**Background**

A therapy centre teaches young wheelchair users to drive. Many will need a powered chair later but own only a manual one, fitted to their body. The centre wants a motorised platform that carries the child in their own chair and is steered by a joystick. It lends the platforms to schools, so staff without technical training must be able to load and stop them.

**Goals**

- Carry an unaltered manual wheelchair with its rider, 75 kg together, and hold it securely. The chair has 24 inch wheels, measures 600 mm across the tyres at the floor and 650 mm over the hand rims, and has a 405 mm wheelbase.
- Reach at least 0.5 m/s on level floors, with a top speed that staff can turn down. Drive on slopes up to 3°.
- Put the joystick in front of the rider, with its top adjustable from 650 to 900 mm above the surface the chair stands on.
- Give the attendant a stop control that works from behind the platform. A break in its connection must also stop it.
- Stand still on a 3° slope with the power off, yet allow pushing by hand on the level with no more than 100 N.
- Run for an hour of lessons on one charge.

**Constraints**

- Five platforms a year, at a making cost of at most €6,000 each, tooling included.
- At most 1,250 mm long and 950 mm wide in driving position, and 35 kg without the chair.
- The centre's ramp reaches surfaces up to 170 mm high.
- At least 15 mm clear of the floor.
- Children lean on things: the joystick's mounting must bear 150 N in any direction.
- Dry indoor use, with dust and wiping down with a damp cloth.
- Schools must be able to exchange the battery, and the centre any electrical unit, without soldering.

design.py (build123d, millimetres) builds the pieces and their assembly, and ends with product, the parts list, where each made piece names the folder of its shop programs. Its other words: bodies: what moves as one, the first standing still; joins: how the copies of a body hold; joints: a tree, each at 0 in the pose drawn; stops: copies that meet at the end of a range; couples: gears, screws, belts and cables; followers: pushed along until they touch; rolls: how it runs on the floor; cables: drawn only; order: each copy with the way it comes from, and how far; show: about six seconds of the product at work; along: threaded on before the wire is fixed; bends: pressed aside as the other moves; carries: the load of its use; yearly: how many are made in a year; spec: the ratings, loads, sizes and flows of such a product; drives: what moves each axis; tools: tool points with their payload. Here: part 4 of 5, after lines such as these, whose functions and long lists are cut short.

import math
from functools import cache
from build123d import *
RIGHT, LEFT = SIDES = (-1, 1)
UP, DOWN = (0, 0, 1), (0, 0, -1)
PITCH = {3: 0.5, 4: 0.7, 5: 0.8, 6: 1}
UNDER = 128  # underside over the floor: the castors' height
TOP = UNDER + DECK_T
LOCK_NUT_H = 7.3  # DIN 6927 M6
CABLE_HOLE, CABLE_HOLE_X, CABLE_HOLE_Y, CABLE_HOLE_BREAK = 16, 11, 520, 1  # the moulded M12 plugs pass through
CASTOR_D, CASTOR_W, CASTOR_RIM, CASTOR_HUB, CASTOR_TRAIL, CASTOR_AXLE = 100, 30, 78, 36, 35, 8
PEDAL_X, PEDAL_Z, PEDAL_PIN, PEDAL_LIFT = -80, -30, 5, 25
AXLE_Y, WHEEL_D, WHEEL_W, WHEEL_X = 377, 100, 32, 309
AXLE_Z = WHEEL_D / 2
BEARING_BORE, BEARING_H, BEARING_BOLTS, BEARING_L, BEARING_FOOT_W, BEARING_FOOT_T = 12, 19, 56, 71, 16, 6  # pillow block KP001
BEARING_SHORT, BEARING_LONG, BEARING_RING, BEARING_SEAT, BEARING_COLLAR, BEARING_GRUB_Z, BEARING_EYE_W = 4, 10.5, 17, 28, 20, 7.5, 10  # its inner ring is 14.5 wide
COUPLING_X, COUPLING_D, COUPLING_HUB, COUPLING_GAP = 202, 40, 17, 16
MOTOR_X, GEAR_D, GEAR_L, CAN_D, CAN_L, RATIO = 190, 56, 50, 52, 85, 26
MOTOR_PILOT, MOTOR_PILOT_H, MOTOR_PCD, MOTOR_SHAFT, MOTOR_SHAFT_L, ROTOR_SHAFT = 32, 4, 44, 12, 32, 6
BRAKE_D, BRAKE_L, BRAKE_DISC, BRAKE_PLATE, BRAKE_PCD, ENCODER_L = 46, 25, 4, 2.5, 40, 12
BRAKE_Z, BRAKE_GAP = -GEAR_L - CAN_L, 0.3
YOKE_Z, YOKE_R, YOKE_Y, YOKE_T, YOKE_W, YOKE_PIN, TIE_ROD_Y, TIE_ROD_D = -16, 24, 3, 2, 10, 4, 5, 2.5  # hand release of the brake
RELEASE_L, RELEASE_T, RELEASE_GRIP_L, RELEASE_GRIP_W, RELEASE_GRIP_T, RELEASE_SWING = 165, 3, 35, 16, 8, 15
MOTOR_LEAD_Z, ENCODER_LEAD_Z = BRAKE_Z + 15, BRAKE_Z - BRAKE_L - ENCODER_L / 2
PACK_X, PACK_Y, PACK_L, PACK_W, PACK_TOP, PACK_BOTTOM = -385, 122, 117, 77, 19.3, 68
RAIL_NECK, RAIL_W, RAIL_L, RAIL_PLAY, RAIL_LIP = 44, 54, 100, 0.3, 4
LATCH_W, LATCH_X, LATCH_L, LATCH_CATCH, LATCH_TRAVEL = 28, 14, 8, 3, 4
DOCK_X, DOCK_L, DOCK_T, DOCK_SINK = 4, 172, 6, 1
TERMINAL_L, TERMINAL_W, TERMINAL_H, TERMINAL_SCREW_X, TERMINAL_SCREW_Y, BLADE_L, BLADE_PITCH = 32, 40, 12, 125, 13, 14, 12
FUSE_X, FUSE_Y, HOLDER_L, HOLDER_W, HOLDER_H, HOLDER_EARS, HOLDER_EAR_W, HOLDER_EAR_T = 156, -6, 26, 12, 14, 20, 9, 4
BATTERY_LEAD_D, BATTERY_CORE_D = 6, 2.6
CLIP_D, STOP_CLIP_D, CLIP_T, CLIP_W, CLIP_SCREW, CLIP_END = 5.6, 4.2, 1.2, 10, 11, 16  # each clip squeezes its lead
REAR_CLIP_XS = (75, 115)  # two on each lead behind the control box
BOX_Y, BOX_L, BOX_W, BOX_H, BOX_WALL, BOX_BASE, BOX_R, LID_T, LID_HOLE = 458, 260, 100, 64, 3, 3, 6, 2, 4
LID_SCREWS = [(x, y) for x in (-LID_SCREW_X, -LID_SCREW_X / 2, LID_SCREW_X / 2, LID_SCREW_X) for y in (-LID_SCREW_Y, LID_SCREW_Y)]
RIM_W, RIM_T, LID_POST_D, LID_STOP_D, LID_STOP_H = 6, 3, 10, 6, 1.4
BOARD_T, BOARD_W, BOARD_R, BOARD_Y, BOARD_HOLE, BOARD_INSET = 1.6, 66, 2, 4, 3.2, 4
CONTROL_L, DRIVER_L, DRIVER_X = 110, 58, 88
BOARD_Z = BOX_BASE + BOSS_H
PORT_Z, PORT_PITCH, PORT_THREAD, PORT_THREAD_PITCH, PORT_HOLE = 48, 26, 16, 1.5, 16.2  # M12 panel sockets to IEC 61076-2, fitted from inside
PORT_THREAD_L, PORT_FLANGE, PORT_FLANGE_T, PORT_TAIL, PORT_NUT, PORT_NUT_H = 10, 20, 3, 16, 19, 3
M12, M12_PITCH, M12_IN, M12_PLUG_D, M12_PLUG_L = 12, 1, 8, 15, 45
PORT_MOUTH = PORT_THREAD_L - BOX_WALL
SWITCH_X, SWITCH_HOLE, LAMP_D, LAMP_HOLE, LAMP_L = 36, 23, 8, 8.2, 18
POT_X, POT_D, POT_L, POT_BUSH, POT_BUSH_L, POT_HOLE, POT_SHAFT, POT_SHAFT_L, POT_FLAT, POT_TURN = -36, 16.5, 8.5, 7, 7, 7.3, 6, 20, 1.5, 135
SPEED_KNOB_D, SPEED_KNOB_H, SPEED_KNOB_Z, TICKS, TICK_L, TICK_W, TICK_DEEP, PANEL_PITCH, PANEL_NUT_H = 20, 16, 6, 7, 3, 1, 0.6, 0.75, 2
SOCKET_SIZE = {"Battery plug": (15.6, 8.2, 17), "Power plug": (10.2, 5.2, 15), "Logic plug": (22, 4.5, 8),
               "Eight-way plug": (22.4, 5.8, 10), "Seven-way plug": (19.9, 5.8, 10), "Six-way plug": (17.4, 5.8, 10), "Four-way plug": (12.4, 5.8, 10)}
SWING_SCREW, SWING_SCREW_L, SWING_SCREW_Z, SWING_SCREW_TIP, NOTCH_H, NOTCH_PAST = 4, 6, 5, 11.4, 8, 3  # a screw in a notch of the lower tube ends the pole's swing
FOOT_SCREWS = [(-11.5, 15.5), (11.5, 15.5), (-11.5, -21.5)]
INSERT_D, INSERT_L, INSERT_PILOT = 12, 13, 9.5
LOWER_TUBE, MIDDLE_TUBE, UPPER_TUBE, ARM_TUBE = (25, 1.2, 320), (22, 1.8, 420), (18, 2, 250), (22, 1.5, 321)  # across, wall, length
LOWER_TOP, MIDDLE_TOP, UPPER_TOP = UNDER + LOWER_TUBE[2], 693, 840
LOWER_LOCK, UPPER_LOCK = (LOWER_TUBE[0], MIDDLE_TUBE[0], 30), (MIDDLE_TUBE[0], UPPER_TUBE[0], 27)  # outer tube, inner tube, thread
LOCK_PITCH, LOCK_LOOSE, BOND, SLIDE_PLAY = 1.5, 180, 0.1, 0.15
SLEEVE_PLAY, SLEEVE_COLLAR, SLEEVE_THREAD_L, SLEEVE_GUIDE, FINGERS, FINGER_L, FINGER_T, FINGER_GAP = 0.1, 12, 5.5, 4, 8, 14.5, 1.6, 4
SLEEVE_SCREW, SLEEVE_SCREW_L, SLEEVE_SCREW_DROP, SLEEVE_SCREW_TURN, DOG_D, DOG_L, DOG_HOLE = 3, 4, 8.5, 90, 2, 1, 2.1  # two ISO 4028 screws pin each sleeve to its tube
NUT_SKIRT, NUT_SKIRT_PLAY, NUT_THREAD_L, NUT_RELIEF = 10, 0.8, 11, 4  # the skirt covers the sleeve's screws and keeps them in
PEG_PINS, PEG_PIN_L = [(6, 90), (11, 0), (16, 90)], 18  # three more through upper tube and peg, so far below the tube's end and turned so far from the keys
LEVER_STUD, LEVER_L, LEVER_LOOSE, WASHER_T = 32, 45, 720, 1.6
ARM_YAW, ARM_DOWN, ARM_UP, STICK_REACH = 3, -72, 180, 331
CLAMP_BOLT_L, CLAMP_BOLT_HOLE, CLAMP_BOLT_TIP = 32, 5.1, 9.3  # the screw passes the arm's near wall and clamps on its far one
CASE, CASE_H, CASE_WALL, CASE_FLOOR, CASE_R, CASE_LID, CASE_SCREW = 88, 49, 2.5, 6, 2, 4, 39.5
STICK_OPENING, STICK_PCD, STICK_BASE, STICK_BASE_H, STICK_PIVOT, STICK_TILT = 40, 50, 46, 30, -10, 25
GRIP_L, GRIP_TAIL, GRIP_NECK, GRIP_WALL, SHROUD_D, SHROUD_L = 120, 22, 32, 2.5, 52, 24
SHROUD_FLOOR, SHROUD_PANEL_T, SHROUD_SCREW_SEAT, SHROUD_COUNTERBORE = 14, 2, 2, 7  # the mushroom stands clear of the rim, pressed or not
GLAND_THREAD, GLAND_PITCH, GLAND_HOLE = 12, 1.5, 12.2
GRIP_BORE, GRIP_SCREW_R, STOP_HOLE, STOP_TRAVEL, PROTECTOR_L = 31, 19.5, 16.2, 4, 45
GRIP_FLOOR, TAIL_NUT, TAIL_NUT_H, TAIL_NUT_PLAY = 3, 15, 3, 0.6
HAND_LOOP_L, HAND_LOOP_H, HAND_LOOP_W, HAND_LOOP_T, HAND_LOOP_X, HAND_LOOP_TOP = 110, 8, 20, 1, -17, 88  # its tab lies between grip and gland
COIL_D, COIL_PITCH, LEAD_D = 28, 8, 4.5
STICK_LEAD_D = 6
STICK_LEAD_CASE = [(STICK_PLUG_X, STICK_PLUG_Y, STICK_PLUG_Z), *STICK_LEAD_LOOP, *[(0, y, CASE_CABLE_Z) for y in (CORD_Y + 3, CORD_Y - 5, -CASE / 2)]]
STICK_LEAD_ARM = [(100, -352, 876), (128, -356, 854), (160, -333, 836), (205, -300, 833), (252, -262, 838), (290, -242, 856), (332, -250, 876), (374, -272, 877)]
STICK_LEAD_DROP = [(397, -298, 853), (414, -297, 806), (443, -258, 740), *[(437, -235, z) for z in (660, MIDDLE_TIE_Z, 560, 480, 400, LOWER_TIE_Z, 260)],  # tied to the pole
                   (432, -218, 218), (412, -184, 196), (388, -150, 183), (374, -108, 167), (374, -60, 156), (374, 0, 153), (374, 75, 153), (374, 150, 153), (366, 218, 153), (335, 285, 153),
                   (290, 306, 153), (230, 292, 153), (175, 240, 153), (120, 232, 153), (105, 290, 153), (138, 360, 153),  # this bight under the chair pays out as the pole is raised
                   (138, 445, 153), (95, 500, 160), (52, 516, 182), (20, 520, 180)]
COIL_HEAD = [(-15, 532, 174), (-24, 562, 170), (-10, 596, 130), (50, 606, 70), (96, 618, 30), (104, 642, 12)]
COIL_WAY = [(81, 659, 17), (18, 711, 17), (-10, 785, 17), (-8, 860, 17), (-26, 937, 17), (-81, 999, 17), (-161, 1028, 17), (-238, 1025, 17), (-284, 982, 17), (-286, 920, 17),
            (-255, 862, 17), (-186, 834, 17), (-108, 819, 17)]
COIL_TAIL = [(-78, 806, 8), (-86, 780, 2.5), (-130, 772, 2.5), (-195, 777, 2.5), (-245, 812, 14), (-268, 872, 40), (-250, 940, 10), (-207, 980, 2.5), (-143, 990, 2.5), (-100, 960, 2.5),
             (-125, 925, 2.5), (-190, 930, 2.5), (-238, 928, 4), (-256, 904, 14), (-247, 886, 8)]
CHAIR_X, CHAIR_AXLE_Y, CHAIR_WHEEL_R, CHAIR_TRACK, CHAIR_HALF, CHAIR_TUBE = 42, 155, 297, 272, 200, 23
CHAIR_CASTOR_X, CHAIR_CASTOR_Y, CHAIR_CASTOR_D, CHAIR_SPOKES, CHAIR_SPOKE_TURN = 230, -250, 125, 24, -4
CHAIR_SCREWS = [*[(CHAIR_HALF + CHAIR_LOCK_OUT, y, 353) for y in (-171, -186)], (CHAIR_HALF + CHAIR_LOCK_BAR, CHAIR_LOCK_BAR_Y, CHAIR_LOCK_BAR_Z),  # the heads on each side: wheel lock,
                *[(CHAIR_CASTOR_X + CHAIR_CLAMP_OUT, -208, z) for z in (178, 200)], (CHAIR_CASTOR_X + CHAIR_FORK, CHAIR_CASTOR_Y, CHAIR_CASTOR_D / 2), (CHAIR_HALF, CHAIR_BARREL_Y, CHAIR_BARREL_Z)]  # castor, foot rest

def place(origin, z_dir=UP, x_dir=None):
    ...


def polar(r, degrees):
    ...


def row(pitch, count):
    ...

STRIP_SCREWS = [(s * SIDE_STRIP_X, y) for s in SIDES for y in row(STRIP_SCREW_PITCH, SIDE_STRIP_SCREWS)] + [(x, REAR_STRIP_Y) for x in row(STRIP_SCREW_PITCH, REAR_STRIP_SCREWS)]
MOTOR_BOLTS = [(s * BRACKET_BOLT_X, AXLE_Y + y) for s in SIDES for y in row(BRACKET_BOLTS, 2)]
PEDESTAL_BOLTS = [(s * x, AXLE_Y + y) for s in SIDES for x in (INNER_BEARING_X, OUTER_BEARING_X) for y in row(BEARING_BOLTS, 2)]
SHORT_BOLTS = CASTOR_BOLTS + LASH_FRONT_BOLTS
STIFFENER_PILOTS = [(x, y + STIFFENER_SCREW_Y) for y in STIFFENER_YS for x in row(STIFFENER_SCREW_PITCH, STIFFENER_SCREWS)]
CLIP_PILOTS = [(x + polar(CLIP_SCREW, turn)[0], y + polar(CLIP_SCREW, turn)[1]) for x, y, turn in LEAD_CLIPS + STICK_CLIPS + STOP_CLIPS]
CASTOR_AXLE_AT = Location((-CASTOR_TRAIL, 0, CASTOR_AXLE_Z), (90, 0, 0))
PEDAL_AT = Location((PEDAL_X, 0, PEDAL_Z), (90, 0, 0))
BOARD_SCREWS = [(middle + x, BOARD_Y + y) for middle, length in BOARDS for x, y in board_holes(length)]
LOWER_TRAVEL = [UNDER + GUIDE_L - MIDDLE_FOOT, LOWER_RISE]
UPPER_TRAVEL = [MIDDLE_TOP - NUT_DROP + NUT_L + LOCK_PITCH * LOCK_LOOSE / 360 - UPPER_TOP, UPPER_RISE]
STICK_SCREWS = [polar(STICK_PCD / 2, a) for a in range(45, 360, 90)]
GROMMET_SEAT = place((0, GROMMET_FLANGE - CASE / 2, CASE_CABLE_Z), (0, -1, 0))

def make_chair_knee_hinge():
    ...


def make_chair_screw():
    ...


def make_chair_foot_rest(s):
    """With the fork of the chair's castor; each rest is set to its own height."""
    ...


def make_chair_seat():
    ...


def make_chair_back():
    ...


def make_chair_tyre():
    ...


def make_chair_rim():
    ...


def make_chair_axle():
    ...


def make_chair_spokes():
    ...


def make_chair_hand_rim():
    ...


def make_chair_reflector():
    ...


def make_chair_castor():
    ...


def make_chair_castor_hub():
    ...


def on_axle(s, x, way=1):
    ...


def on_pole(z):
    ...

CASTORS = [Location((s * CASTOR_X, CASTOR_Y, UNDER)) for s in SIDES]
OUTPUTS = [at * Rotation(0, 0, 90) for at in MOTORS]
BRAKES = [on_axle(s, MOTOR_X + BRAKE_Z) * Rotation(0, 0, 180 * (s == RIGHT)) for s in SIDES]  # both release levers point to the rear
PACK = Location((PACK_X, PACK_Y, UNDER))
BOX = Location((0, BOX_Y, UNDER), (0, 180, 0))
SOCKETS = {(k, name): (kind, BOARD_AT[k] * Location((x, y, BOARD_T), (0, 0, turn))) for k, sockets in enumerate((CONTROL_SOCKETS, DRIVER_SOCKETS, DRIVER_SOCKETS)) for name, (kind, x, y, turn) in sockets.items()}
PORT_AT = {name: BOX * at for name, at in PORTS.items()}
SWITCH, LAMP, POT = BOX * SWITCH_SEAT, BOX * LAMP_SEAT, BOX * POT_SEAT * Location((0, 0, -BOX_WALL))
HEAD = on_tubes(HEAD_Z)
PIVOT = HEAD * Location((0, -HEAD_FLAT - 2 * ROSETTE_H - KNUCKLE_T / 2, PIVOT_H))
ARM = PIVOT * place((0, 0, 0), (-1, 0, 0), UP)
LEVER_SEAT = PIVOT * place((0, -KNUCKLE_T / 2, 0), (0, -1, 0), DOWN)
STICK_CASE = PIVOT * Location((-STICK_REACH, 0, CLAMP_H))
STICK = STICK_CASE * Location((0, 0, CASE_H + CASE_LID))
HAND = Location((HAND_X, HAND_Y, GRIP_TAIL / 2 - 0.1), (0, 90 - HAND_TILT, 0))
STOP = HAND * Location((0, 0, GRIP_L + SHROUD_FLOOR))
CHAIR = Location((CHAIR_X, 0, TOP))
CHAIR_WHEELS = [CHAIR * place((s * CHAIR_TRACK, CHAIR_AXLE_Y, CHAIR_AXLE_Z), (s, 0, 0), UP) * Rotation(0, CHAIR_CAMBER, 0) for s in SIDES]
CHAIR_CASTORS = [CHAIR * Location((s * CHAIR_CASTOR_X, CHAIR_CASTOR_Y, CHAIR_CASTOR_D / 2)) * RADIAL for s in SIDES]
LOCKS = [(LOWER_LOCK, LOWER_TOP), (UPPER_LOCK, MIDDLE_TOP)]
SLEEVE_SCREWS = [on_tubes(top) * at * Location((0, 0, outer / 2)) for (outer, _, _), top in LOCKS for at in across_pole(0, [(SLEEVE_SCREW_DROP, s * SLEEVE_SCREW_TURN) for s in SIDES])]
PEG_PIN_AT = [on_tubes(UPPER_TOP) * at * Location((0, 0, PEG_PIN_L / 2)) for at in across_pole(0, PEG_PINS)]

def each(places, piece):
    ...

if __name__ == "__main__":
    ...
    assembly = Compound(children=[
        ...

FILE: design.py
        CHAIR * make_chair_foot_rest(LEFT),  # Chair left foot rest-1
        CHAIR * make_chair_seat(),  # Chair seat-1
        CHAIR * make_chair_back(),  # Chair back-1
        *each(CHAIR_WHEELS, make_chair_tyre()),  # Chair tyre
        *each(CHAIR_WHEELS, make_chair_rim()),  # Chair rim
        *each(CHAIR_WHEELS, make_chair_axle()),  # Chair axle
        *each(CHAIR_WHEELS, make_chair_spokes()),  # Chair spokes
        *each(CHAIR_WHEELS, make_chair_hand_rim()),  # Chair hand rim
        *each([at * Rotation(0, 0, a) * Location((156, 0, 10.45)) for at, first in zip(CHAIR_WHEELS, (-15, 45)) for a in (CHAIR_SPOKE_TURN + first, CHAIR_SPOKE_TURN + first + 180)], make_chair_reflector()),  # Chair reflector
        *each(CHAIR_CASTORS, make_chair_castor()),  # Chair castor
        *each(CHAIR_CASTORS, make_chair_castor_hub()),  # Chair castor hub
        CHAIR * make_chair_knee_hinge(),  # Chair knee hinge-1
        *each([CHAIR * place((s * x, y, z), (s, 0, 0)) for s in SIDES for x, y, z in CHAIR_SCREWS], make_chair_screw()),  # Chair screw
    ])


# ---------------------------------------------------------------- the product

def copies(name, *numbers):
    return [f"{name}-{n}" for n in numbers]


def every(name, count, first=1):
    return copies(name, *range(first, first + count))


def ones(*names, number=1):
    return [f"{name}-{number}" for name in names]


def at(location, *point):
    return list((location * Location(point or (0, 0, 0))).position)


def way(location, *direction):
    return list(Vector(at(location, *(direction or UP))) - location.position)


def thread(d, start, end, male=False, pitch=None):
    return {"male": male, "d": d, "pitch": pitch or PITCH[d], "from": list(start), "to": list(end)}


def made(folder, material, finish, threads=()):
    return {"folder": folder, "material": material, "finish": finish, **({"threads": list(threads)} if threads else {})}


def bought(name, material, finish, grams, threads=(), **words):
    return {"bought": name, "material": material, "finish": finish, "grams": grams, **({"threads": list(threads)} if threads else {}), **words}


ALU, HARD_ALU, STEEL = "aluminium 6061-T6", "aluminium 7075-T6", "mild steel S235"
FILM, BLACK, ANODISED, ZINC, BLUE, GREEN = "#261b1a plastic", "black plastic", "#1c1c1e anodised aluminium", "zinc steel", "#2f7fdc plastic", "#74cf14 paint"
GEAR_MOTOR = "planetary gearbox motor 56 mm, 18 V 90 W, 26:1, 110 rpm, 6.5 N m, with encoder and spring-applied brake of 0.5 N m with latching hand release and release switch"
CASTOR = "swivel castor 100 mm with total brake, plate 100 x 60, 100 kg"
DRIVE_WHEEL = "drive wheel 100 x 32, rubber tread on aluminium, bore 24, 120 kg"
PILLOW_BLOCK = "pillow block KP001, sealed ball bearing, bore 12"
COUPLING = "Oldham coupling 40 x 50, bores 12 with keyways 4, 14 N m, offset to 1 mm"
BATTERY = "slide-on lithium-ion battery 18 V 4 Ah, with protection and thermistor"
ROCKER_SWITCH = "snap-in rocker switch 26 mm round, on-off, 16 A 24 V DC, IP65"
SPEED_POT = "rotary potentiometer 16 mm, 10 kOhm linear, 0.1 W, D shaft 6, sealed bush, IP65"
PILOT_LAMP = "LED panel lamp 8 mm, green, 2 V 10 mA, IP67"
FUSE_HOLDER = "surface-mount holder for a blade fuse, with leads and rubber cap, 30 A 32 V"
M12_FEED = "L-coded, 4 poles in pairs, 16 A each"
M12_KINDS = {"Motor": "T-coded, 4 poles, 12 A", "Brake": "A-coded, 8 poles, 2 A", "Stick": "A-coded, 12 poles, 1.5 A", "Stop": "A-coded, 4 poles, 4 A"}
JOYSTICK = "proportional joystick, 2 axes with two opposed tracks each, matched to 2%, 5 V, 10 kOhm, outputs 10 to 90% of the supply, spring return, with top button and keyed plug"
STOP_BUTTON = "latching mushroom stop switch for a 16 mm hole, twist to release, 2 NC, 3 A 24 V DC"
LASHING = "lashing ring 50 mm on a two-hole plate, 400 daN"
STRAP = "lashing strap 25 mm with cam buckle, 250 daN"
WHEELCHAIR = "child's manual wheelchair, 24 inch wheels"
LOCK_THREADS = {lock: (thread(lock[2], (0, 0, SLEEVE_GUIDE), (0, 0, -SLEEVE_THREAD_L), True, LOCK_PITCH), thread(lock[2], (0, 0, NUT_SKIRT), (0, 0, NUT_SKIRT + NUT_THREAD_L), pitch=LOCK_PITCH)) for lock, _ in LOCKS}
PORT_OUTSIDE = thread(PORT_THREAD, (0, 0, -BOX_WALL), (0, 0, PORT_MOUTH), True, PORT_THREAD_PITCH)

PIECES = {
    "Deck": made("deck", "plywood", FILM),
    "Side strip": made("side_strip", "plywood", FILM),
    "Rear strip": made("rear_strip", "plywood", FILM),
    "Corner plate": made("corner_plate", STEEL, ZINC),
    "Stiffener": made("stiffener", "aluminium 6063-T6", "aluminium"),
    "Motor bracket": made("motor_bracket", STEEL, "black paint"),
    "Axle": made("axle", "steel C45", "blackened steel"),
    "Hub": made("hub", ALU, "aluminium"),
    "Hub spacer": made("hub_spacer", ALU, "aluminium"),
    "Pedestal": made("pedestal", ALU, ANODISED),
    "Battery dock": made("battery_dock", "PA12", BLACK),
    "Control box": made("control_box", "PA12", BLACK),
    "Box lid": made("box_lid", "aluminium 5052-H32", "aluminium"),
    "Control board": made("control_board", "FR4", "green plastic"),
    "Driver board": made("driver_board", "FR4", "green plastic"),
    "Pole foot": made("pole_foot", ALU, ANODISED),
    "Foot plate": made("foot_plate", "steel C45", "black paint"),
    "Lower tube": made("lower_tube", HARD_ALU, ANODISED),
    "Middle tube": made("middle_tube", HARD_ALU, ANODISED),
    "Upper tube": made("upper_tube", HARD_ALU, ANODISED),
    "Arm tube": made("arm_tube", HARD_ALU, ANODISED),
    "Lower sleeve": made("lower_sleeve", HARD_ALU, ANODISED, LOCK_THREADS[LOWER_LOCK][:1]),
    "Upper sleeve": made("upper_sleeve", HARD_ALU, ANODISED, LOCK_THREADS[UPPER_LOCK][:1]),
    "Lower lock nut": made("lower_lock_nut", ALU, ANODISED, LOCK_THREADS[LOWER_LOCK][1:]),
    "Upper lock nut": made("upper_lock_nut", ALU, ANODISED, LOCK_THREADS[UPPER_LOCK][1:]),
    "Lower guide": made("lower_guide", "brass C360", "brass"),
    "Upper guide": made("upper_guide", "brass C360", "brass"),
    "Peg": made("peg", "steel C45", ZINC),
    "Pole head": made("pole_head", HARD_ALU, ANODISED),
    "Knuckle": made("knuckle", HARD_ALU, ANODISED),
    "Case clamp": made("case_clamp", ALU, ANODISED),
    "Joystick case": made("joystick_case", "PA12", "#2b2c2f plastic"),
    "Joystick lid": made("joystick_lid", "PA12", "#2b2c2f plastic"),
    "Hand grip": made("hand_grip", "PA12", BLACK),
    "Hand shroud": made("hand_shroud", "PA12", BLACK),
    "Drive plate": made("drive_plate", ALU, "aluminium"),
    "Lid gasket": made("lid_gasket", "foam", "black rubber"),
    "Motor guard": made("motor_guard", STEEL, "black paint"),

    "Gearbox": bought(GEAR_MOTOR, "steel", "steel", 650, [thread(5, (*polar(MOTOR_PCD / 2, a), 0), (*polar(MOTOR_PCD / 2, a), -10)) for a in range(45, 360, 90)]),
    "Gearbox output": bought(GEAR_MOTOR, "steel", "steel", 200),
    "Motor stator": bought(GEAR_MOTOR, "steel", "black paint", 600),
    "Motor rotor": bought(GEAR_MOTOR, "steel", "copper", 330),
    "Brake coil": bought(GEAR_MOTOR, "steel", ZINC, 150),
    "Brake armature": bought(GEAR_MOTOR, "steel", "steel", 35),
    "Brake lever": bought(GEAR_MOTOR, "steel", "#d21f26 paint", 55),
    "Brake disc": bought(GEAR_MOTOR, "phenolic laminate", "brown plastic", 13),
    "Encoder": bought(GEAR_MOTOR, "PA6", BLACK, 25),
    "Encoder magnet": bought(GEAR_MOTOR, "ferrite", "dark grey plastic", 5),
    "Coupling hub": bought(COUPLING, "aluminium", "aluminium", 70, [thread(6, (COUPLING_D / 2, 0, COUPLING_HUB / 2), (MOTOR_SHAFT / 2, 0, COUPLING_HUB / 2))]),
    "Coupling disc": bought(COUPLING, "acetal (POM)", BLACK, 17),
    "Pillow block": bought(PILLOW_BLOCK, "zinc", "zinc", 55),
    "Bearing outer ring": bought(PILLOW_BLOCK, "steel", "steel", 16),
    "Bearing inner ring": bought(PILLOW_BLOCK, "steel", "steel", 24, [thread(4, (BEARING_COLLAR / 2, 0, BEARING_GRUB_Z), (BEARING_BORE / 2, 0, BEARING_GRUB_Z))]),
    "Drive wheel": bought(DRIVE_WHEEL, "aluminium", "aluminium", 210),
    "Drive tyre": bought(DRIVE_WHEEL, "rubber", "black rubber", 105),
    "Key": bought("parallel key DIN6885 A 4 x 4 x 20, steel C45", "steel", "steel", 2.4),
    "Pole key": bought("parallel key DIN6885 A 3 x 3 x 25, steel C45", "steel", "steel", 1.7),
    "Head pin": bought("slotted spring pin ISO 8752 4 x 30, heavy duty, 11.24 kN", "spring steel", "blackened steel", 1.8),
    "Peg pin": bought("slotted spring pin ISO 8752 4 x 18, heavy duty, 11.24 kN", "spring steel", "blackened steel", 1.1),
    "Sleeve screw": bought("set screw with dog point ISO 4028 M3 x 4, class 45H", "steel", "blackened steel", 0.15, [thread(SLEEVE_SCREW, (0, 0, SLEEVE_SCREW_L - DOG_L), (0, 0, 0), True)]),
    "Castor plate": bought(CASTOR, "steel", ZINC, 170),
    "Castor fork": bought(CASTOR, "steel", ZINC, 310),
    "Castor pedal": bought(CASTOR, "steel", ZINC, 55),
    "Castor wheel": bought(CASTOR, "PP", "#c9ccd0 plastic", 70),
    "Castor tyre": bought(CASTOR, "rubber", "#5d6066 rubber", 105),
    "Battery": bought(BATTERY, "ABS", BLACK, 600),
    "Battery latch": bought(BATTERY, "ABS", "#d21f26 plastic", 12),
    "Battery base": bought(BATTERY, "ABS", "#d21f26 plastic", 40),
    "Battery terminal": bought("terminal block for 18 V slide-on packs, 3 blades, 30 A", "PA6", BLACK, 18),
    "Fuse holder": bought(FUSE_HOLDER, "PA6", BLACK, 9),
    "Fuse cap": bought(FUSE_HOLDER, "rubber", "black rubber", 3),
    "Main fuse": bought("blade fuse ATO, ISO 8820-3, 20 A 32 V", "PA6", "yellow plastic", 1.4),
    "Battery plug": bought("XT60 board socket with plug, 2 poles, 30 A", "PA6", "yellow plastic", 7),
    "Power plug": bought("XT30 board socket with plug, 2 poles, 15 A", "PA6", "yellow plastic", 2),
    "Logic plug": bought("JST PH board socket with plug, 10 poles, 2 A", "PA6", "white plastic", 1),
    "Eight-way plug": bought("JST XH board socket with plug, 8 poles, 3 A", "PA6", "white plastic", 1.3),
    "Seven-way plug": bought("JST XH board socket with plug, 7 poles, 3 A", "PA6", "white plastic", 1.2),
    "Six-way plug": bought("JST XH board socket with plug, 6 poles, 3 A", "PA6", "white plastic", 1),
    "Four-way plug": bought("JST XH board socket with plug, 4 poles, 3 A", "PA6", "white plastic", 0.8),
    **{f"{name} socket": bought(f"M12 panel socket, {kind}, with O-ring and leads, IP67", "brass", "nickel", 19,
                                [PORT_OUTSIDE, thread(M12, (0, 0, PORT_MOUTH), (0, 0, PORT_MOUTH - M12_IN - 1), pitch=M12_PITCH)]) for name, kind in M12_KINDS.items()},
    **{f"{name} lead plug": bought(f"moulded M12 plug, {kind}, IP67", "PA6", BLACK, 14, [thread(M12, (0, 0, 0), (0, 0, -M12_IN), True, M12_PITCH)]) for name, kind in M12_KINDS.items()},
    "Battery socket": bought(f"M12 panel connector, male, {M12_FEED}, with O-ring and leads, IP67", "brass", "nickel", 22,
                             [PORT_OUTSIDE, thread(M12, (0, 0, PORT_MOUTH + M12_IN), (0, 0, PORT_MOUTH), True, M12_PITCH)]),
    "Battery lead plug": bought(f"moulded M12 cable connector, female, {M12_FEED}, IP67", "PA6", BLACK, 14, [thread(M12, (0, 0, 0), (0, 0, M12_IN + 1), pitch=M12_PITCH)]),
    "Socket nut": bought("thin lock nut M16 x 1.5, 19 across flats, brass", "brass", "nickel", 2.8, [thread(PORT_THREAD, (0, 0, 0), (0, 0, PORT_NUT_H), pitch=PORT_THREAD_PITCH)]),
    "Lamp": bought(PILOT_LAMP, "brass", "nickel", 4, [thread(LAMP_D, (0, 0, 0), (0, 0, -LAMP_L), True, PANEL_PITCH)]),
    "Lamp nut": bought(PILOT_LAMP, "brass", "nickel", 0.6, [thread(LAMP_D, (0, 0, 0), (0, 0, PANEL_NUT_H), pitch=PANEL_PITCH)]),
    "Speed pot": bought(SPEED_POT, "steel", ZINC, 6, [thread(POT_BUSH, (0, 0, 0), (0, 0, POT_BUSH_L), True, PANEL_PITCH)]),
    "Speed pot shaft": bought(SPEED_POT, "aluminium", "aluminium", 1.4),
    "Speed pot nut": bought(SPEED_POT, "steel", ZINC, 0.7, [thread(POT_BUSH, (0, 0, 0), (0, 0, PANEL_NUT_H), pitch=PANEL_PITCH)]),
    "Speed knob": bought("push-on pointer knob 20 x 16 for a D shaft 6", "ABS", BLACK, 3),
    "Bend protector": bought("cable gland M12 x 1.5 with bend protector, cable 3 to 6.5 mm, nylon", "PA6", BLACK, 6, [thread(GLAND_THREAD, (0, 0, 0), (0, 0, -7), True, GLAND_PITCH)]),
    "Tail nut": bought("thin lock nut M12 x 1.5 for cable glands, 15 across flats, brass", "brass", "brass", 2, [thread(GLAND_THREAD, (0, 0, 0), (0, 0, TAIL_NUT_H), pitch=GLAND_PITCH)]),
    "Cable clip": bought("nylon P-clip for cables of 5.5 to 6 mm, 10 wide, M4, black", "PA6", BLACK, 0.6, flexible=True),
    "Stop lead clip": bought("nylon P-clip for cables of 4 to 4.5 mm, 10 wide, M4, black", "PA6", BLACK, 0.5, flexible=True),
    "Cord clamp": bought("nylon cord clamp bar, two holes 16 apart, for cables of 4 to 7 mm", "PA6", "white plastic", 0.5),
    "Grommet": bought("rubber grommet for a 10 mm hole, 10 x 7, 1.5 mm panel", "rubber", "black rubber", 0.68, flexible=True),
    "Main switch": bought(ROCKER_SWITCH, "PA6", BLACK, 6),
    "Switch rocker": bought(ROCKER_SWITCH, "PA6", "red plastic", 2),
    "Stop button": bought(STOP_BUTTON, "PA6", BLACK, 4, [thread(16, (0, 0, 0), (0, 0, -9.5), True, 1)]),
    "Stop button head": bought(STOP_BUTTON, "PA6", BLACK, 7),
    "Stop button nut": bought(STOP_BUTTON, "PA6", BLACK, 1, [thread(16, (0, 0, 0), (0, 0, 4), pitch=1)]),
    "Stop contacts": bought(STOP_BUTTON, "PA6", "grey plastic", 6),
    "Joystick base": bought(JOYSTICK, "PA6", BLACK, 70, [thread(3, (x, y, -CASE_LID), (x, y, -CASE_LID - 8)) for x, y in STICK_SCREWS]),
    "Joystick plug": bought(JOYSTICK, "PA6", "white plastic", 1.2),
    "Joystick yoke": bought(JOYSTICK, "zinc", "zinc", 10),
    "Joystick shaft": bought(JOYSTICK, "steel", "steel", 7),
    "Joystick knob": bought(JOYSTICK, "ABS", "#2b2c2f plastic", 30),
    "Joystick boot": bought(JOYSTICK, "rubber", "black rubber", 4),
    "Joystick bezel": bought(JOYSTICK, "ABS", BLACK, 7),
    "Clamping lever": bought("adjustable clamping lever M6 x 32, 45 long", "zinc", BLACK, 33, [thread(6, (0, 0, 0), (0, 0, -LEVER_STUD), True)]),
    "Arm plug": bought("ribbed plug for round tube 22 x 1.5", "HDPE", BLACK, 2),
    "Lashing plate": bought(LASHING, "steel", ZINC, 36),
    "Lashing ring": bought(LASHING, "steel", ZINC, 31),
    **{f"{corner} strap": bought(STRAP, "fabric", BLUE, 14, flexible=True) for corner in ("Right front", "Left front", "Right rear", "Left rear")},
    "Strap roll": bought(STRAP, "fabric", BLUE, 30, flexible=True),
    "Cam buckle": bought(STRAP, "zinc", "zinc", 50),
    "Hand loop": bought("nylon webbing loop 20 x 1, 110 long, sewn, with a 12 mm hole in its tab, black", "fabric", BLACK, 5, flexible=True),
    **{f"{stage} tie": bought("self-adhesive hook-and-loop cable tie 13 x 150, black", "fabric", BLACK, 1.2, flexible=True) for stage in ("Lower", "Middle")},

    "Deck bolt": bought("carriage bolt M6 x 35, DIN 603, class 4.6, zinc plated", "steel", ZINC, 10, [thread(6, (0, 0, -17), (0, 0, -35), True)]),
    "Motor bolt": bought("carriage bolt M6 x 45, DIN 603, class 4.6, zinc plated", "steel", ZINC, 12, [thread(6, (0, 0, -27), (0, 0, -45), True)]),
    "Pedestal bolt": bought("carriage bolt M6 x 100, DIN 603, class 4.6, zinc plated", "steel", ZINC, 22, [thread(6, (0, 0, -82), (0, 0, -100), True)]),
    "Case clamp screw": bought("adjustable clamping lever M5 x 32, 40 long", "zinc", BLACK, 22, [thread(5, (0, 0, 0), (0, 0, -CLAMP_BOLT_L), True)]),
    "Flange nut": bought("all-metal locking flange nut M6, class 8, zinc plated, DIN 6927", "steel", ZINC, 4, [thread(6, (0, 0, 0), (0, 0, LOCK_NUT_H))]),
    "Large washer": bought("large or penny washer ISO7093 M6, 18 x 1.6, zinc steel", "steel", ZINC, 2.8),
    "End washer": bought("heavy washer DIN 7349 M6, 17 x 3, zinc steel", "steel", ZINC, 4.6),
    "Wood insert": bought("screw-in insert for wood M6 x 13", "zinc", ZINC, 5, [thread(6, (0, 0, -3), (0, 0, -INSERT_L)), thread(INSERT_D, (0, 0, 0), (0, 0, -INSERT_L), True, -2.5)]),
    **{name: {"bought": size} for name, size in {
        "Strip screw": "WOOD 3x35", "Corner screw": "WOOD 3x16", "Stiffener screw": "WOOD 4x16", "Dock screw": "WOOD 4x20", "Box screw": "TAPPING 3.9x16",
        "Motor screw": "ISO4762 M5x12", "Wheel screw": "ISO4762 M5x20", "Axle screw": "ISO4762 M6x16", "Foot screw": "ISO4762 M6x20", "Foot clamp screw": "ISO4762 M6x30",
        "Pedestal screw": "ISO4762 M5x50", "Swing stop screw": "ISO4026 M4x6", "Guard screw": "ISO4762 M5x8", "Holder screw": "TAPPING 2.9x9.5",
        "Case screw": "ISO4762 M4x12", "Coupling screw": "ISO4026 M6x12", "Grub screw": "ISO4026 M4x4", "Bezel screw": "ISO7045 M3x12",
        "Terminal screw": "TAPPING 2.9x9.5", "Deck clip screw": "TAPPING 3.9x16", "Clip screw": "TAPPING 2.9x13", "Board screw": "TAPPING 2.9x9.5", "Lid screw": "TAPPING 3.5x13",
        "Joystick lid screw": "TAPPING 2.2x9.5", "Shroud screw": "TAPPING 2.9x9.5", "Lever washer": "ISO7089 M6"}.items()},

    **{f"Chair {name}": bought(WHEELCHAIR, material, finish, grams, prop=True) for name, (material, finish, grams) in {
        "frame": ("aluminium", GREEN, 3000), "push frame": ("aluminium", "black paint", 1400), "seat pan": ("aluminium", "black paint", 2100),
        "right foot rest": ("aluminium", "black paint", 650), "left foot rest": ("aluminium", "black paint", 650), "seat": ("fabric", "#74cf14 plastic", 900), "back": ("fabric", "#66bd12 plastic", 1300),
        "tyre": ("rubber", "#77777a rubber", 380), "rim": ("aluminium", "black paint", 480), "axle": ("steel", BLACK, 120), "spokes": ("steel", "stainless steel", 330),
        "hand rim": ("aluminium", "aluminium", 330), "reflector": ("PC", "orange plastic", 15), "castor": ("rubber", "#77777a rubber", 150),
        "castor hub": ("PA6", BLACK, 80), "knee hinge": ("steel", ZINC, 150), "screw": ("steel", ZINC, 1)}.items()},
}

SIDE_NAMES = {1: "right", 2: "left"}
WHEEL_PARTS = ["Axle", "Hub", "Hub spacer", "Drive wheel", "Drive tyre", "End washer", "Axle screw", "Coupling disc", "Gearbox output"]
ROTOR_PARTS = ["Motor rotor", "Brake disc", "Encoder magnet"]
MOTOR_PARTS = ["Gearbox", "Gearbox output", "Motor stator", "Brake coil", "Brake armature", "Brake lever", "Encoder", *ROTOR_PARTS]
CASTOR_PARTS = ["Castor plate", "Castor fork", "Castor pedal", "Castor wheel", "Castor tyre"]
BEARING_PARTS = ["Pillow block", "Bearing outer ring", "Bearing inner ring"]
STICK_PARTS = ones("Joystick base", "Joystick plug", "Joystick yoke", "Joystick shaft")
STRAPS = ones("Right front strap", "Left front strap", "Right rear strap", "Left rear strap")
CHAIR_PARTS = ones(*[f"Chair {name}" for name in ("frame", "push frame", "seat pan", "right foot rest", "left foot rest", "seat", "back", "knee hinge")]) + every("Chair reflector", 4) + every("Chair screw", 2 * len(CHAIR_SCREWS)) + [
    copy for name in ("tyre", "rim", "axle", "spokes", "hand rim", "castor", "castor hub") for copy in every(f"Chair {name}", 2)]
PLUGS = {key: f"{kind}-{[other for other, (same, _) in SOCKETS.items() if same == kind].index(key) + 1}" for key, (kind, _) in SOCKETS.items()}
BOARD_COPIES = ["Control board-1", "Driver board-1", "Driver board-2"]

BODIES = {"frame": ["Deck-1"]}
JOINTS, COUPLES, DRIVES, FOLLOWERS = [], [], [], []
for n, side in SIDE_NAMES.items():
    castor, brake, axle = CASTORS[n - 1], BRAKES[n - 1], {"at": at(on_axle(SIDES[n - 1], WHEEL_X)), "axis": [1, 0, 0]}
    BODIES |= {f"{side} wheel": ones(*WHEEL_PARTS, number=n) + every("Wheel screw", 4, 4 * n - 3) + every("Key", 3, 3 * n - 2)
               + [copy for name in ("Bearing inner ring", "Grub screw", "Coupling hub", "Coupling screw") for copy in every(name, 2, 2 * n - 1)],
               f"{side} rotor": ones(*ROTOR_PARTS, number=n), f"{side} fork": [f"Castor fork-{n}"], f"{side} pedal": [f"Castor pedal-{n}"],
               f"{side} castor wheel": ones("Castor wheel", "Castor tyre", number=n), f"{side} brake lever": [f"Brake lever-{n}"], f"{side} armature": [f"Brake armature-{n}"]}
    freed = {"after": {f"{side} pedal": PEDAL_LIFT}}  # the pedal stands down, and locks swivel and wheel
    JOINTS += [{"name": f"{side} wheel", "type": "hinge", "on": "frame", "moves": f"{side} wheel", **axle},
               {"name": f"{side} rotor", "type": "hinge", "on": "frame", "moves": f"{side} rotor", **axle},
               {"name": f"{side} swivel", "type": "hinge", "on": "frame", "moves": f"{side} fork", "at": at(castor), "axis": UP, **freed},
               {"name": f"{side} castor wheel", "type": "hinge", "on": f"{side} fork", "moves": f"{side} castor wheel", "at": at(castor * CASTOR_AXLE_AT), "axis": [0, 1, 0], **freed},
               {"name": f"{side} pedal", "type": "hinge", "on": f"{side} fork", "moves": f"{side} pedal", "at": at(castor * PEDAL_AT), "axis": [0, 1, 0], "range": [0, PEDAL_LIFT],
                "holds_by": ones("Castor pedal", "Castor fork", number=n)},
               # With both levers latched outward the platform is pushed by hand, with about 70 N. The latch and the armature's springs are inside the bought brake
               {"name": f"{side} brake release", "type": "hinge", "on": "frame", "moves": f"{side} brake lever", "at": at(brake, 0, 0, YOKE_Z), "axis": way(brake, 1, 0, 0), "range": [0, RELEASE_SWING],
                "holds_by": ones("Brake lever", "Brake coil", number=n)},
               {"name": f"{side} armature", "type": "slide", "on": "frame", "moves": f"{side} armature", "at": at(brake), "axis": way(brake, *DOWN), "range": [0, BRAKE_GAP]}]
    FOLLOWERS.append({"joint": f"{side} armature", "between": ones("Brake armature", "Brake lever", number=n), "toward": -1})
    COUPLES.append({"follows": f"{side} rotor", "drive": f"{side} wheel", "ratio": RATIO, "between": ones("Motor rotor", "Gearbox output", number=n), "unit": True})
    DRIVES.append({"joint": f"{side} wheel", "by": ones("Motor stator", "Motor rotor", number=n), "rated": 6.5, "peak": 9, "speed": 660, "brake": True})

BODIES |= {
    "lower tube": ones("Lower tube", "Lower sleeve", "Pole key", "Lower tie") + every("Sleeve screw", 2),
    "lower nut": ["Lower lock nut-1"],
    "middle tube": ones("Middle tube", "Lower guide", "Upper sleeve", "Middle tie") + ["Pole key-2"] + every("Sleeve screw", 2, 3),
    "upper nut": ["Upper lock nut-1"],
    "upper tube": ones("Upper tube", "Upper guide", "Peg", "Pole head", "Head pin") + every("Peg pin", len(PEG_PINS)),
    "lever": ones("Clamping lever", "Lever washer"),
    "arm": ones("Knuckle", "Arm tube", "Arm plug", "Case clamp", "Case clamp screw", "Joystick case", "Joystick lid", "Joystick base", "Joystick boot", "Joystick bezel")
    + ones("Joystick plug", "Grommet", "Cord clamp") + every("Case screw", 2) + every("Joystick lid screw", 4) + every("Bezel screw", 4) + every("Clip screw", 2),
    "yoke": ["Joystick yoke-1"],
    "stick": ones("Joystick shaft", "Joystick knob"),
    "battery": ones("Battery", "Battery base"),
    "latch": ["Battery latch-1"],
    "rocker": ["Switch rocker-1"],
    "speed knob": ones("Speed pot shaft", "Speed knob"),
    "stop head": ["Stop button head-1"],
}
POLE_SWING = math.degrees(math.acos(-2 * NOTCH_PAST / LOWER_TUBE[0]) - math.asin(SWING_SCREW / LOWER_TUBE[0]))
SWING_RANGE = [s * POLE_SWING - ARM_YAW for s in SIDES]
POLE = {"at": at(on_pole(LOWER_TOP)), "axis": UP}
ARM_LIFT = -PITCH[6] * LEVER_LOOSE / 360  # out of the rosette's teeth
JOINTS += [
    # Nuts and lever have their working range; they can be screwed right off
    {"name": "lower lock", "type": "screw", "on": "lower tube", "moves": "lower nut", **POLE, "pitch": LOCK_PITCH, "range": [0, LOCK_LOOSE]},
    {"name": "upper lock", "type": "screw", "on": "middle tube", "moves": "upper nut", **POLE, "pitch": LOCK_PITCH, "range": [0, LOCK_LOOSE]},
    {"name": "lever", "type": "screw", "on": "upper tube", "moves": "lever", "at": at(LEVER_SEAT), "axis": way(LEVER_SEAT), "pitch": PITCH[6], "range": [0, LEVER_LOOSE]},
    # The swing is set at the foot, whose M6 screw draws the slit clamp shut with 7 kN: it holds 70 N m
    {"name": "pole swing", "type": "hinge", "on": "frame", "moves": "lower tube", **POLE, "range": SWING_RANGE, "holds_by": ones("Pole foot", "Lower tube")},
    {"name": "lower slide", "type": "slide", "on": "lower tube", "moves": "middle tube", **POLE, "range": LOWER_TRAVEL, "after": {"lower lock": LOCK_LOOSE},
     "holds_by": ones("Lower sleeve", "Middle tube")},
    {"name": "upper slide", "type": "slide", "on": "middle tube", "moves": "upper tube", **POLE, "range": UPPER_TRAVEL, "after": {"upper lock": LOCK_LOOSE},
     "holds_by": ones("Upper sleeve", "Upper tube")},

    # Only the joystick's lead ends the arm's tilt over the top
    {"name": "arm tilt", "type": "turn-slide", "on": "upper tube", "moves": "arm", "at": at(PIVOT), "axis": way(PIVOT, 0, 1, 0), "range": {"slide": [ARM_LIFT, 0], "turn": [ARM_DOWN, ARM_UP]},
     "after": {"pole swing": 90 - ARM_YAW, "lever": LEVER_LOOSE, "arm tilt.slide": ARM_LIFT}, "holds_by": ones("Knuckle", "Pole head")},
    {"name": "stick forward", "type": "hinge", "on": "arm", "moves": "yoke", "at": at(STICK, 0, 0, STICK_PIVOT), "axis": way(STICK, 1, 0, 0), "range": [-STICK_TILT, STICK_TILT],
     "holds_by": ones("Joystick yoke", "Joystick base")},
    {"name": "stick sideways", "type": "hinge", "on": "yoke", "moves": "stick", "at": at(STICK, 0, 0, STICK_PIVOT), "axis": way(STICK, 0, 1, 0), "range": [-STICK_TILT, STICK_TILT],
     "holds_by": ones("Joystick shaft", "Joystick yoke")},
    {"name": "battery", "type": "slide", "on": "frame", "moves": "battery", "at": at(PACK), "axis": [-1, 0, 0], "range": [0, RAIL_L], "comes_out": True, "after": {"latch": LATCH_TRAVEL},
     "holds_by": ones("Battery latch", "Battery dock")},
    {"name": "latch", "type": "slide", "on": "battery", "moves": "latch", "at": at(PACK), "axis": DOWN, "range": [0, LATCH_TRAVEL], "holds_by": ones("Battery latch", "Battery")},
    {"name": "main switch", "type": "hinge", "on": "frame", "moves": "rocker", "at": at(SWITCH), "axis": way(SWITCH, -1, 0, 0), "range": [0, 20], "holds_by": ones("Switch rocker", "Main switch")},
    {"name": "top speed", "type": "hinge", "on": "frame", "moves": "speed knob", "at": at(POT), "axis": way(POT), "range": [-POT_TURN, POT_TURN], "holds_by": ones("Speed pot shaft", "Speed pot")},
    {"name": "stop button", "type": "slide", "on": "frame", "moves": "stop head", "at": at(STOP), "axis": way(STOP, *DOWN), "range": [0, STOP_TRAVEL], "holds_by": ones("Stop button head", "Stop button")},
]
STOPS = [{"joint": joint, "at": value, "between": pair} for joint, value, pair in (
    *[("pole swing", end, ones("Lower tube", "Swing stop screw")) for end in SWING_RANGE],
    ("lower slide", LOWER_TRAVEL[0], ones("Lower guide", "Foot plate")), ("lower slide", LOWER_TRAVEL[1], ["Middle tube-1", "Pole key-1"]),
    ("upper slide", UPPER_TRAVEL[0], ones("Peg", "Upper lock nut")), ("upper slide", UPPER_TRAVEL[1], ["Upper tube-1", "Pole key-2"]),
    ("arm tilt.slide", ARM_LIFT, ones("Knuckle", "Lever washer")), ("battery", 0, ones("Battery", "Battery terminal")))]

JOINS = ([[*ones(a, b), how] for a, b, how in (
    ("Lower guide", "Middle tube", "glue"), ("Upper guide", "Upper tube", "glue"), ("Peg", "Upper tube", "glue"), ("Knuckle", "Arm tube", "glue"), ("Arm plug", "Arm tube", "press"),
    ("Pole head", "Peg", "glue"), ("Head pin", "Pole head", "press"), ("Head pin", "Peg", "press"), ("Main switch", "Control box", "snap"), ("Grommet", "Joystick case", "snap"),
    ("Speed knob", "Speed pot shaft", "press"), ("Lower tie", "Lower tube", "glue"), ("Middle tie", "Middle tube", "glue"))]
         + [[pin, other, "press"] for pin in every("Peg pin", len(PEG_PINS)) for other in ones("Upper tube", "Peg")]
         + [[plug, BOARD_COPIES[board], "solder"] for (board, _), plug in PLUGS.items()]
         + [[strap, f"Lashing ring-{n}", "linked"] for n, strap in enumerate(STRAPS, 1)])


def put(names, direction=UP, travel=40):
    return {"put": [names] if isinstance(names, str) else names, "from": list(direction), "travel": travel}


def group(name, steps, direction, travel):
    return [{"group": name, "steps": steps}, put(f"@{name}", direction, travel)]


def drive_steps(n):
    """The deck lies face down on a board that backs the bolts' heads. Each part drops over the bolts into its pocket and stays there; last, the axle's tenon slides down the coupling's upright slot."""
    s, first, key, nuts = SIDES[n - 1], 2 * n - 1, 3 * n - 2, len(SHORT_BOLTS + MOTOR_BOLTS) + 4 * n - 3
    out, back, key_side = (s, 0, 0), (-s, 0, 0), way(OUTPUTS[n - 1], 1, 0, 0)
    wheel_set = [{"put": [f"Axle-{n}"]}, put(f"Key-{key + 2}", DOWN, 10), put(f"Hub-{n}", out, 80), put(ones("Drive wheel", "Drive tyre", number=n), out, 80), put(every("Wheel screw", 4, 4 * n - 3), out, 60),
                 put(f"Hub spacer-{n}", out), put(ones(*BEARING_PARTS, number=first + 1), out), put(f"End washer-{n}", out), put(f"Axle screw-{n}", out),
                 put(ones(*BEARING_PARTS, number=first), back, 60), put(every("Grub screw", 2, first), DOWN), put(f"Key-{key + 1}", DOWN, 10),
                 put(f"Coupling hub-{first + 1}", back), put(f"Coupling screw-{first + 1}", DOWN)]
    return [{"put": ones(*MOTOR_PARTS, number=n), "path": [[-s * (MOTOR_SHAFT_L + 1), 0, 0], [0, 0, -100]]}, put(every("Motor screw", 4, 4 * n - 3), out),
            put(f"Key-{key}", key_side, 10), put(f"Coupling hub-{first}", out), put(f"Coupling screw-{first}", key_side), put(f"Coupling disc-{n}", out),
            put(every("Pedestal", 2, first), DOWN, 90), put(every("Pedestal screw", 4, 4 * n - 3), DOWN, 60),
            *group(f"{SIDE_NAMES[n]} wheel set", wheel_set, DOWN, 80), put(every("Flange nut", 4, nuts), DOWN, 20)]


def port_copy(name, part):
    return f"{name.split()[-1].capitalize()} {part}-{2 if name.startswith('left') else 1}"


def from_inside(names, seat, depth):
    """Into a wall of the open control box."""
    return {"put": names, "path": [way(seat, 0, 0, -depth), [0, 0, -BOX_H]]}


BOX_STEPS = [
    {"put": ["Control box-1"]},
    *[step for k, board in enumerate(BOARD_COPIES) for step in group(f"board {k + 1}", [{"put": [board]}, put([plug for (on, _), plug in PLUGS.items() if on == k], DOWN, 20)], DOWN, 70)],
    put(every("Board screw", len(BOARD_SCREWS)), DOWN, 70),
    *[step for n, (name, port) in enumerate(PORT_AT.items(), 1) for step in (from_inside([port_copy(name, "socket")], port, PORT_THREAD_L + RIM_W + M12_IN * (name == "battery")), put(f"Socket nut-{n}", way(port), 15))],
    from_inside(ones("Speed pot", "Speed pot shaft"), POT, POT_SHAFT_L + RIM_W), put("Speed pot nut-1", way(POT), 25), put("Speed knob-1", way(POT), 25),
    put("Lamp-1", way(LAMP), 25), put("Lamp nut-1", way(LAMP, *DOWN), LAMP_L), put(ones("Main switch", "Switch rocker"), way(SWITCH)),
    put("Lid gasket-1", DOWN), put("Box lid-1", DOWN), put(every("Lid screw", len(LID_SCREWS)), DOWN),
]


ALONG_ARM, OFF_KNUCKLE, OFF_HAND, KEY_SIDE = way(ARM), way(LEVER_SEAT), way(HAND), way(HEAD, 1, 0, 0)
# The screws of motors, guard, couplings, bearings, wheels, axles and pole foot go in with medium threadlocker.
# Guides, head and knuckle are bonded with epoxy and cured on the bench, and the peg with the pole raised. Nothing is bonded over a key or a slide: nuts, sleeves and keys come off again. The lead's ties peel off their tubes.
# The pole's keys and the lock nuts' threads and cones are greased, the tubes stay dry.
# Every lead is made up and tested on the bench, and is plugged into the closed control box from outside.
ORDER = [
    {"put": ["Deck-1"]}, put(every("Side strip", 2)), put("Rear strip-1"), put(every("Strip screw", len(STRIP_SCREWS)), DOWN), put(every("Corner plate", 2)), put(every("Corner screw", 2)),
    put(every("Stiffener", 2), DOWN), put(every("Stiffener screw", len(STIFFENER_PILOTS)), DOWN), put(every("Wood insert", 4), DOWN),
    *[put(ones("Lashing plate", "Lashing ring", number=n)) for n in range(1, 5)], put(every("Deck bolt", len(SHORT_BOLTS))),
    put(every("Motor bolt", len(MOTOR_BOLTS)), UP, 60), put(every("Pedestal bolt", len(PEDESTAL_BOLTS)), UP, 110),
    *[put(ones(*CASTOR_PARTS, number=n), DOWN) for n in SIDE_NAMES], put(every("Large washer", 2), DOWN), put(every("Drive plate", 2), DOWN, 90), put(every("Motor bracket", 2), DOWN),
    put(every("Flange nut", len(SHORT_BOLTS + MOTOR_BOLTS)), DOWN, 15),
    put("Battery dock-1", DOWN), put(every("Dock screw", 4), DOWN), put("Battery terminal-1", DOWN), put(every("Terminal screw", 2), DOWN),
    put("Fuse holder-1", DOWN), put(every("Holder screw", 2), DOWN), put("Main fuse-1", DOWN), put("Fuse cap-1", DOWN),
    *group("box", BOX_STEPS, DOWN, 70), put(every("Box screw", 4), DOWN, 70),
    *drive_steps(1), *drive_steps(2),
    *[put(port_copy(name, "lead plug"), way(port), 15) for name, port in PORT_AT.items()],
    put(every("Cable clip", 4), DOWN), put(every("Stop lead clip", 2), DOWN), put(every("Deck clip screw", len(CLIP_PILOTS)), DOWN),
    put("Motor guard-1", DOWN, 60), put(every("Guard screw", 2), (0, -1, 0)), put(every("Guard screw", 2, 3), (0, 1, 0)),
    put(CHAIR_PARTS, UP, 100),  # in use it is rolled on last, from the front, with the arm raised
    *group("foot", [{"put": ["Pole foot-1"]}, put("Foot plate-1", DOWN), put(every("Foot screw", len(FOOT_SCREWS)), DOWN)], (1, 0, 0), 80), put(every("Foot screw", 4, len(FOOT_SCREWS) + 1), DOWN),
    put("Lower tube-1", UP, 90), put("Swing stop screw-1", (1, 0, 0)), put("Foot clamp screw-1", (1, 0, 0)), put("Lower tie-1", UP, 150),
    *group("middle", [{"put": ["Middle tube-1"]}, put("Lower guide-1", DOWN, 50)], UP, 210), put("Pole key-1", KEY_SIDE, 10), put("Lower sleeve-1", UP, 290),
    *[put(f"Sleeve screw-{n}", way(SLEEVE_SCREWS[n - 1]), 10) for n in (1, 2)], put("Lower lock nut-1", UP, 270), put("Middle tie-1", UP, 80),
    *group("upper", [{"put": ["Upper tube-1"]}, put("Upper guide-1", DOWN, 50)], UP, 140), put("Pole key-2", KEY_SIDE, 10), put("Upper sleeve-1", UP, 190),
    *[put(f"Sleeve screw-{n}", way(SLEEVE_SCREWS[n - 1]), 10) for n in (3, 4)], put("Upper lock nut-1", UP, 180),
    *group("head", [{"put": ["Peg-1"]}, put("Pole head-1"), put("Head pin-1", KEY_SIDE)], UP, 40), *[put(f"Peg pin-{n}", way(pin), 25) for n, pin in enumerate(PEG_PIN_AT, 1)],
    *group("arm", [{"put": ["Knuckle-1"]}, put("Arm tube-1", ALONG_ARM), put("Case clamp-1", ALONG_ARM), put("Case clamp screw-1", way(ARM, 0, 1, 0), 50), put("Arm plug-1", ALONG_ARM)], OFF_KNUCKLE, 20),
    put("Lever washer-1", OFF_KNUCKLE), put("Clamping lever-1", OFF_KNUCKLE),
    put("Joystick case-1"), put(every("Case screw", 2), UP, 70), put("Grommet-1", way(STICK_CASE * GROMMET_SEAT), 10), put("Cord clamp-1", UP, 60), put(every("Clip screw", 2), UP, 60),
    *group("joystick", [{"put": ["Joystick lid-1"]}, put(STICK_PARTS, DOWN), put("Joystick boot-1"), put("Joystick bezel-1"), put(every("Bezel screw", 4)), put("Joystick knob-1")], UP, 50),
    put(every("Joystick lid screw", 4)),
    put(ones("Battery", "Battery latch", "Battery base"), (-1, 0, 0), 120),  # the dock presses the latch down on the way in
    put("Hand grip-1"), put("Tail nut-1", OFF_HAND, GRIP_L), put("Hand loop-1", way(HAND, *DOWN), 100), put("Bend protector-1", way(HAND, *DOWN), 15),
    *group("stop", [{"put": ["Hand shroud-1"]}, put(ones("Stop button", "Stop button head"), OFF_HAND, 50), put("Stop button nut-1", way(HAND, *DOWN)), put("Stop contacts-1", way(HAND, *DOWN))], OFF_HAND, 50),
    put(every("Shroud screw", 2), OFF_HAND, 50),
    *[step for n, strap in enumerate(STRAPS, 1) for step in ({"put": [strap], "in_place": "threaded"}, {"put": [f"Cam buckle-{n}"], "along": strap}, put(f"Strap roll-{n}", (0, 1, 0), 110))],
]


def fixed(points, body="frame"):
    return [[body, list(point)] for point in points]


def in_box(*points):
    return [at(BOX, *point) for point in points]


def laid(d, corners):
    """Points along a lead that takes each corner at three diameters' radius."""
    with BuildLine() as lead:
        FilletPolyline(*map(tuple, corners), radius=3 * d)
    wire = lead.wire()
    steps = round(wire.length / (1.5 * d))
    points = [list(wire @ (k / steps)) for k in range(steps + 1)]
    return points if math.dist(points[0], corners[0]) < d else points[::-1]


def off_plug(board, name, height, aside=0):
    """From the back of a plug straight up to that height in the box."""
    kind, seat = SOCKETS[board, name]
    return [at(seat, aside, 0, z) for z in (SOCKET_SIZE[kind][2], height - BOARD_Z - BOARD_T)]


def jumper(start, end, height):
    return off_plug(*start, height) + off_plug(*end, height)[::-1]


def coil(points):
    middle = Edge.make_spline([Vector(point) for point in points])
    steps = 8 * round(middle.length / COIL_PITCH)
    turns = [(middle @ (k / steps), (middle % (k / steps)).cross(Vector(UP)).normalized(), middle % (k / steps), polar(COIL_D / 2, 45 * k)) for k in range(steps + 1)]
    return [list(point + side * x + side.cross(ahead) * y) for point, side, ahead, (x, y) in turns]


def cable(d, finish, through):
    return {"d": d, "finish": finish, "through": through}


def inner_cable(d, finish, corners):
    return cable(d, finish, fixed(laid(d, corners)))


def behind_port(name, aside=0):
    return at(PORT_AT[name], 0, aside, -BOX_WALL - PORT_TAIL)


def into_port(name, beyond=0):
    """The tail of a lead's plug, or a point so far out in line with it."""
    return at(PORT_AT[name], 0, 0, PORT_MOUTH + M12_PLUG_L - M12_IN * (name != "battery") + beyond)


def motor_cables(n):
    s, side, board = SIDES[n - 1], SIDE_NAMES[n], 3 - n
    motor, brake, brush, encoder = f"{side} motor", f"{side} brake", s * (MOTOR_X + MOTOR_LEAD_Z), s * (MOTOR_X + ENCODER_LEAD_Z)
    loop_x, over = into_port(motor, 30)[0], UNDER - 32
    return [inner_cable(5, "black rubber", [(brush, AXLE_Y + CAN_D / 2 + 3, AXLE_Z), (brush, AXLE_Y + 47, AXLE_Z), (loop_x, AXLE_Y + 47, AXLE_Z), into_port(motor, 30), into_port(motor)]),
            inner_cable(4.5, "grey rubber", [(encoder, AXLE_Y, AXLE_Z + BRAKE_D / 2), (encoder, AXLE_Y, over), (s * BOX_L / 2, AXLE_Y + 23, over), (loop_x, AXLE_Y + 58, over), into_port(brake, 30), into_port(brake)]),
            inner_cable(4, "black rubber", off_plug(board, "motor", PORT_Z) + [behind_port(motor)]),
            inner_cable(3, "grey rubber", off_plug(board, "brake", 36) + in_box((-s * DRIVER_X, BOARD_Y + 12, 36), (-s * DRIVER_X, 0, PORT_Z)) + [behind_port(brake)]),
            inner_cable(4, "red rubber", jumper((0, f"{side} power"), (board, "power"), 40)),
            inner_cable(3, "grey rubber", jumper((0, f"{side} logic"), (board, "logic"), 31))]


def down_the_deck(s, d, clip, name):
    """From above a hole of the deck, through two clips on its underside, to the plug."""
    z, loop = UNDER - CLIP_T - clip / 2, into_port(name, 30)
    return laid(d, [(s * CABLE_HOLE_X, CABLE_HOLE_Y, TOP + 5), (s * CABLE_HOLE_X, CABLE_HOLE_Y, UNDER - 20), (s * (REAR_CLIP_XS[0] - 20), CABLE_HOLE_Y, z), (loop[0], CABLE_HOLE_Y, z), loop, into_port(name)])


PANEL_PINS = row(2.5, 6)  # wiper, lamp, two for the main switch, 5 V, ground
DECK_LEAD_Z, TERMINAL_Z = UNDER - CLIP_T - CLIP_D / 2, UNDER - DOCK_T - TERMINAL_H / 2
TERMINAL_END, HOLDER_ENDS, SHEATH_X = PACK_X + RAIL_L + TERMINAL_L, [PACK_X + FUSE_X + x for x in row(HOLDER_L, 2)], PACK_X + DOCK_X + DOCK_L + 20
PLUS_Y, MINUS_Y = PACK_Y + FUSE_Y, PACK_Y + BLADE_PITCH
CABLES = [
    cable(STICK_LEAD_D, "#a9a9ab rubber", fixed([at(STICK_CASE, *point) for point in STICK_LEAD_CASE] + STICK_LEAD_ARM, "arm") + fixed(STICK_LEAD_DROP + down_the_deck(LEFT, STICK_LEAD_D, CLIP_D, "stick"))),
    cable(LEAD_D, "black rubber", fixed(down_the_deck(RIGHT, LEAD_D, STOP_CLIP_D, "stop")[::-1] + COIL_HEAD + coil(COIL_WAY) + COIL_TAIL + [at(HAND, 0, 0, z) for z in (-PROTECTOR_L - HAND_LOOP_T, 0, GRIP_L + SHROUD_FLOOR - 34)])),
    cable(BATTERY_CORE_D, "red rubber", fixed([(x, PLUS_Y, TERMINAL_Z) for x in (TERMINAL_END, HOLDER_ENDS[0])])),
    *[inner_cable(BATTERY_CORE_D, f"{colour} rubber", [(x, y, TERMINAL_Z), (HOLDER_ENDS[1] + 5, y, TERMINAL_Z), (SHEATH_X - 5, PACK_Y + aside, TERMINAL_Z), (SHEATH_X, PACK_Y + aside, TERMINAL_Z)])
      for colour, x, y, aside in (("red", HOLDER_ENDS[1], PLUS_Y, -BATTERY_CORE_D / 2), ("black", TERMINAL_END, MINUS_Y, BATTERY_CORE_D / 2))],
    inner_cable(BATTERY_LEAD_D, "black rubber", [(SHEATH_X, PACK_Y, TERMINAL_Z), (SHEATH_X + 10, PACK_Y, TERMINAL_Z), (SHEATH_X + 35, PACK_Y, DECK_LEAD_Z), (-60, PACK_Y, DECK_LEAD_Z), (0, PACK_Y + 60, DECK_LEAD_Z),
                                                 (0, 280, DECK_LEAD_Z), into_port("battery", 20), into_port("battery")]),
    *[inner_cable(BATTERY_CORE_D, f"{colour} rubber", off_plug(0, "battery", PORT_Z, aside) + [behind_port("battery", -aside)]) for colour, aside in (("black", -2), ("red", 2))],
    *[inner_cable(3, "grey rubber", off_plug(0, name, 35) + in_box((-s * 58, 26, 35), (-s * 72, PORT_PITCH, PORT_Z)) + [behind_port(name)]) for s, name in ((LEFT, "stick"), (RIGHT, "stop"))],
    *[inner_cable(2, "red rubber", off_plug(0, "panel", 29, 1.25 * s) + in_box((SWITCH_X + 1.25 * s, 14 - 2 * s, 29), (SWITCH_X, 14 - 2 * s, PORT_Z + 3.5 * s)) + [at(SWITCH, 0, -3.5 * s, -25)]) for s in SIDES],
    *[inner_cable(1.2, "grey rubber", off_plug(0, "panel", 28 + 2 * k, PANEL_PINS[pin]) + in_box((14, 22 - 2 * k, 34), (x, 22 - 2 * k, PORT_Z)) + [at(LAMP, x, 0, -LAMP_L)])
      for k, (pin, x) in enumerate(zip((1, 5), row(3, 2)))],
    *[inner_cable(1.2, "grey rubber", off_plug(0, "panel", 28 + 2 * k, PANEL_PINS[pin]) + in_box((10, 17 - 2 * k, 36), (-20, 17 - 2 * k, PORT_Z), (POT_X + x, 17 - 2 * k, PORT_Z)) + [at(POT, x, 0, -POT_L - 5)])
      for k, (pin, x) in enumerate(zip((4, 0, 5), row(5, 3)[::-1]))],
    *motor_cables(1), *motor_cables(2),
]

SHOW_RUN = 550
SHOW_TURNS = math.degrees(SHOW_RUN / (CASTOR_D / 2))

product = {
    "name": "Joystick-driven wheelchair carrier platform",
    "yearly": 5,
    "pieces": PIECES,
    "bodies": BODIES,
    "joins": JOINS,
    "joints": JOINTS,
    "stops": STOPS,
    "couples": COUPLES,
    "followers": FOLLOWERS,
    "drives": DRIVES,
    "bends": [["Joystick boot-1", "Joystick shaft-1"], ["Joystick boot-1", "Joystick knob-1"]],
    "rolls": {"along": [0, -1, 0], "wheels": [[f"{side} wheel", f"Drive tyre-{n}"] for n, side in SIDE_NAMES.items()]},
    "tools": [{"on": "Deck-1", "at": [CHAIR_X, 0, TOP], "payload_kg": 75}],
    "carries": [{"on": ["Deck-1"], "newtons": 750}],
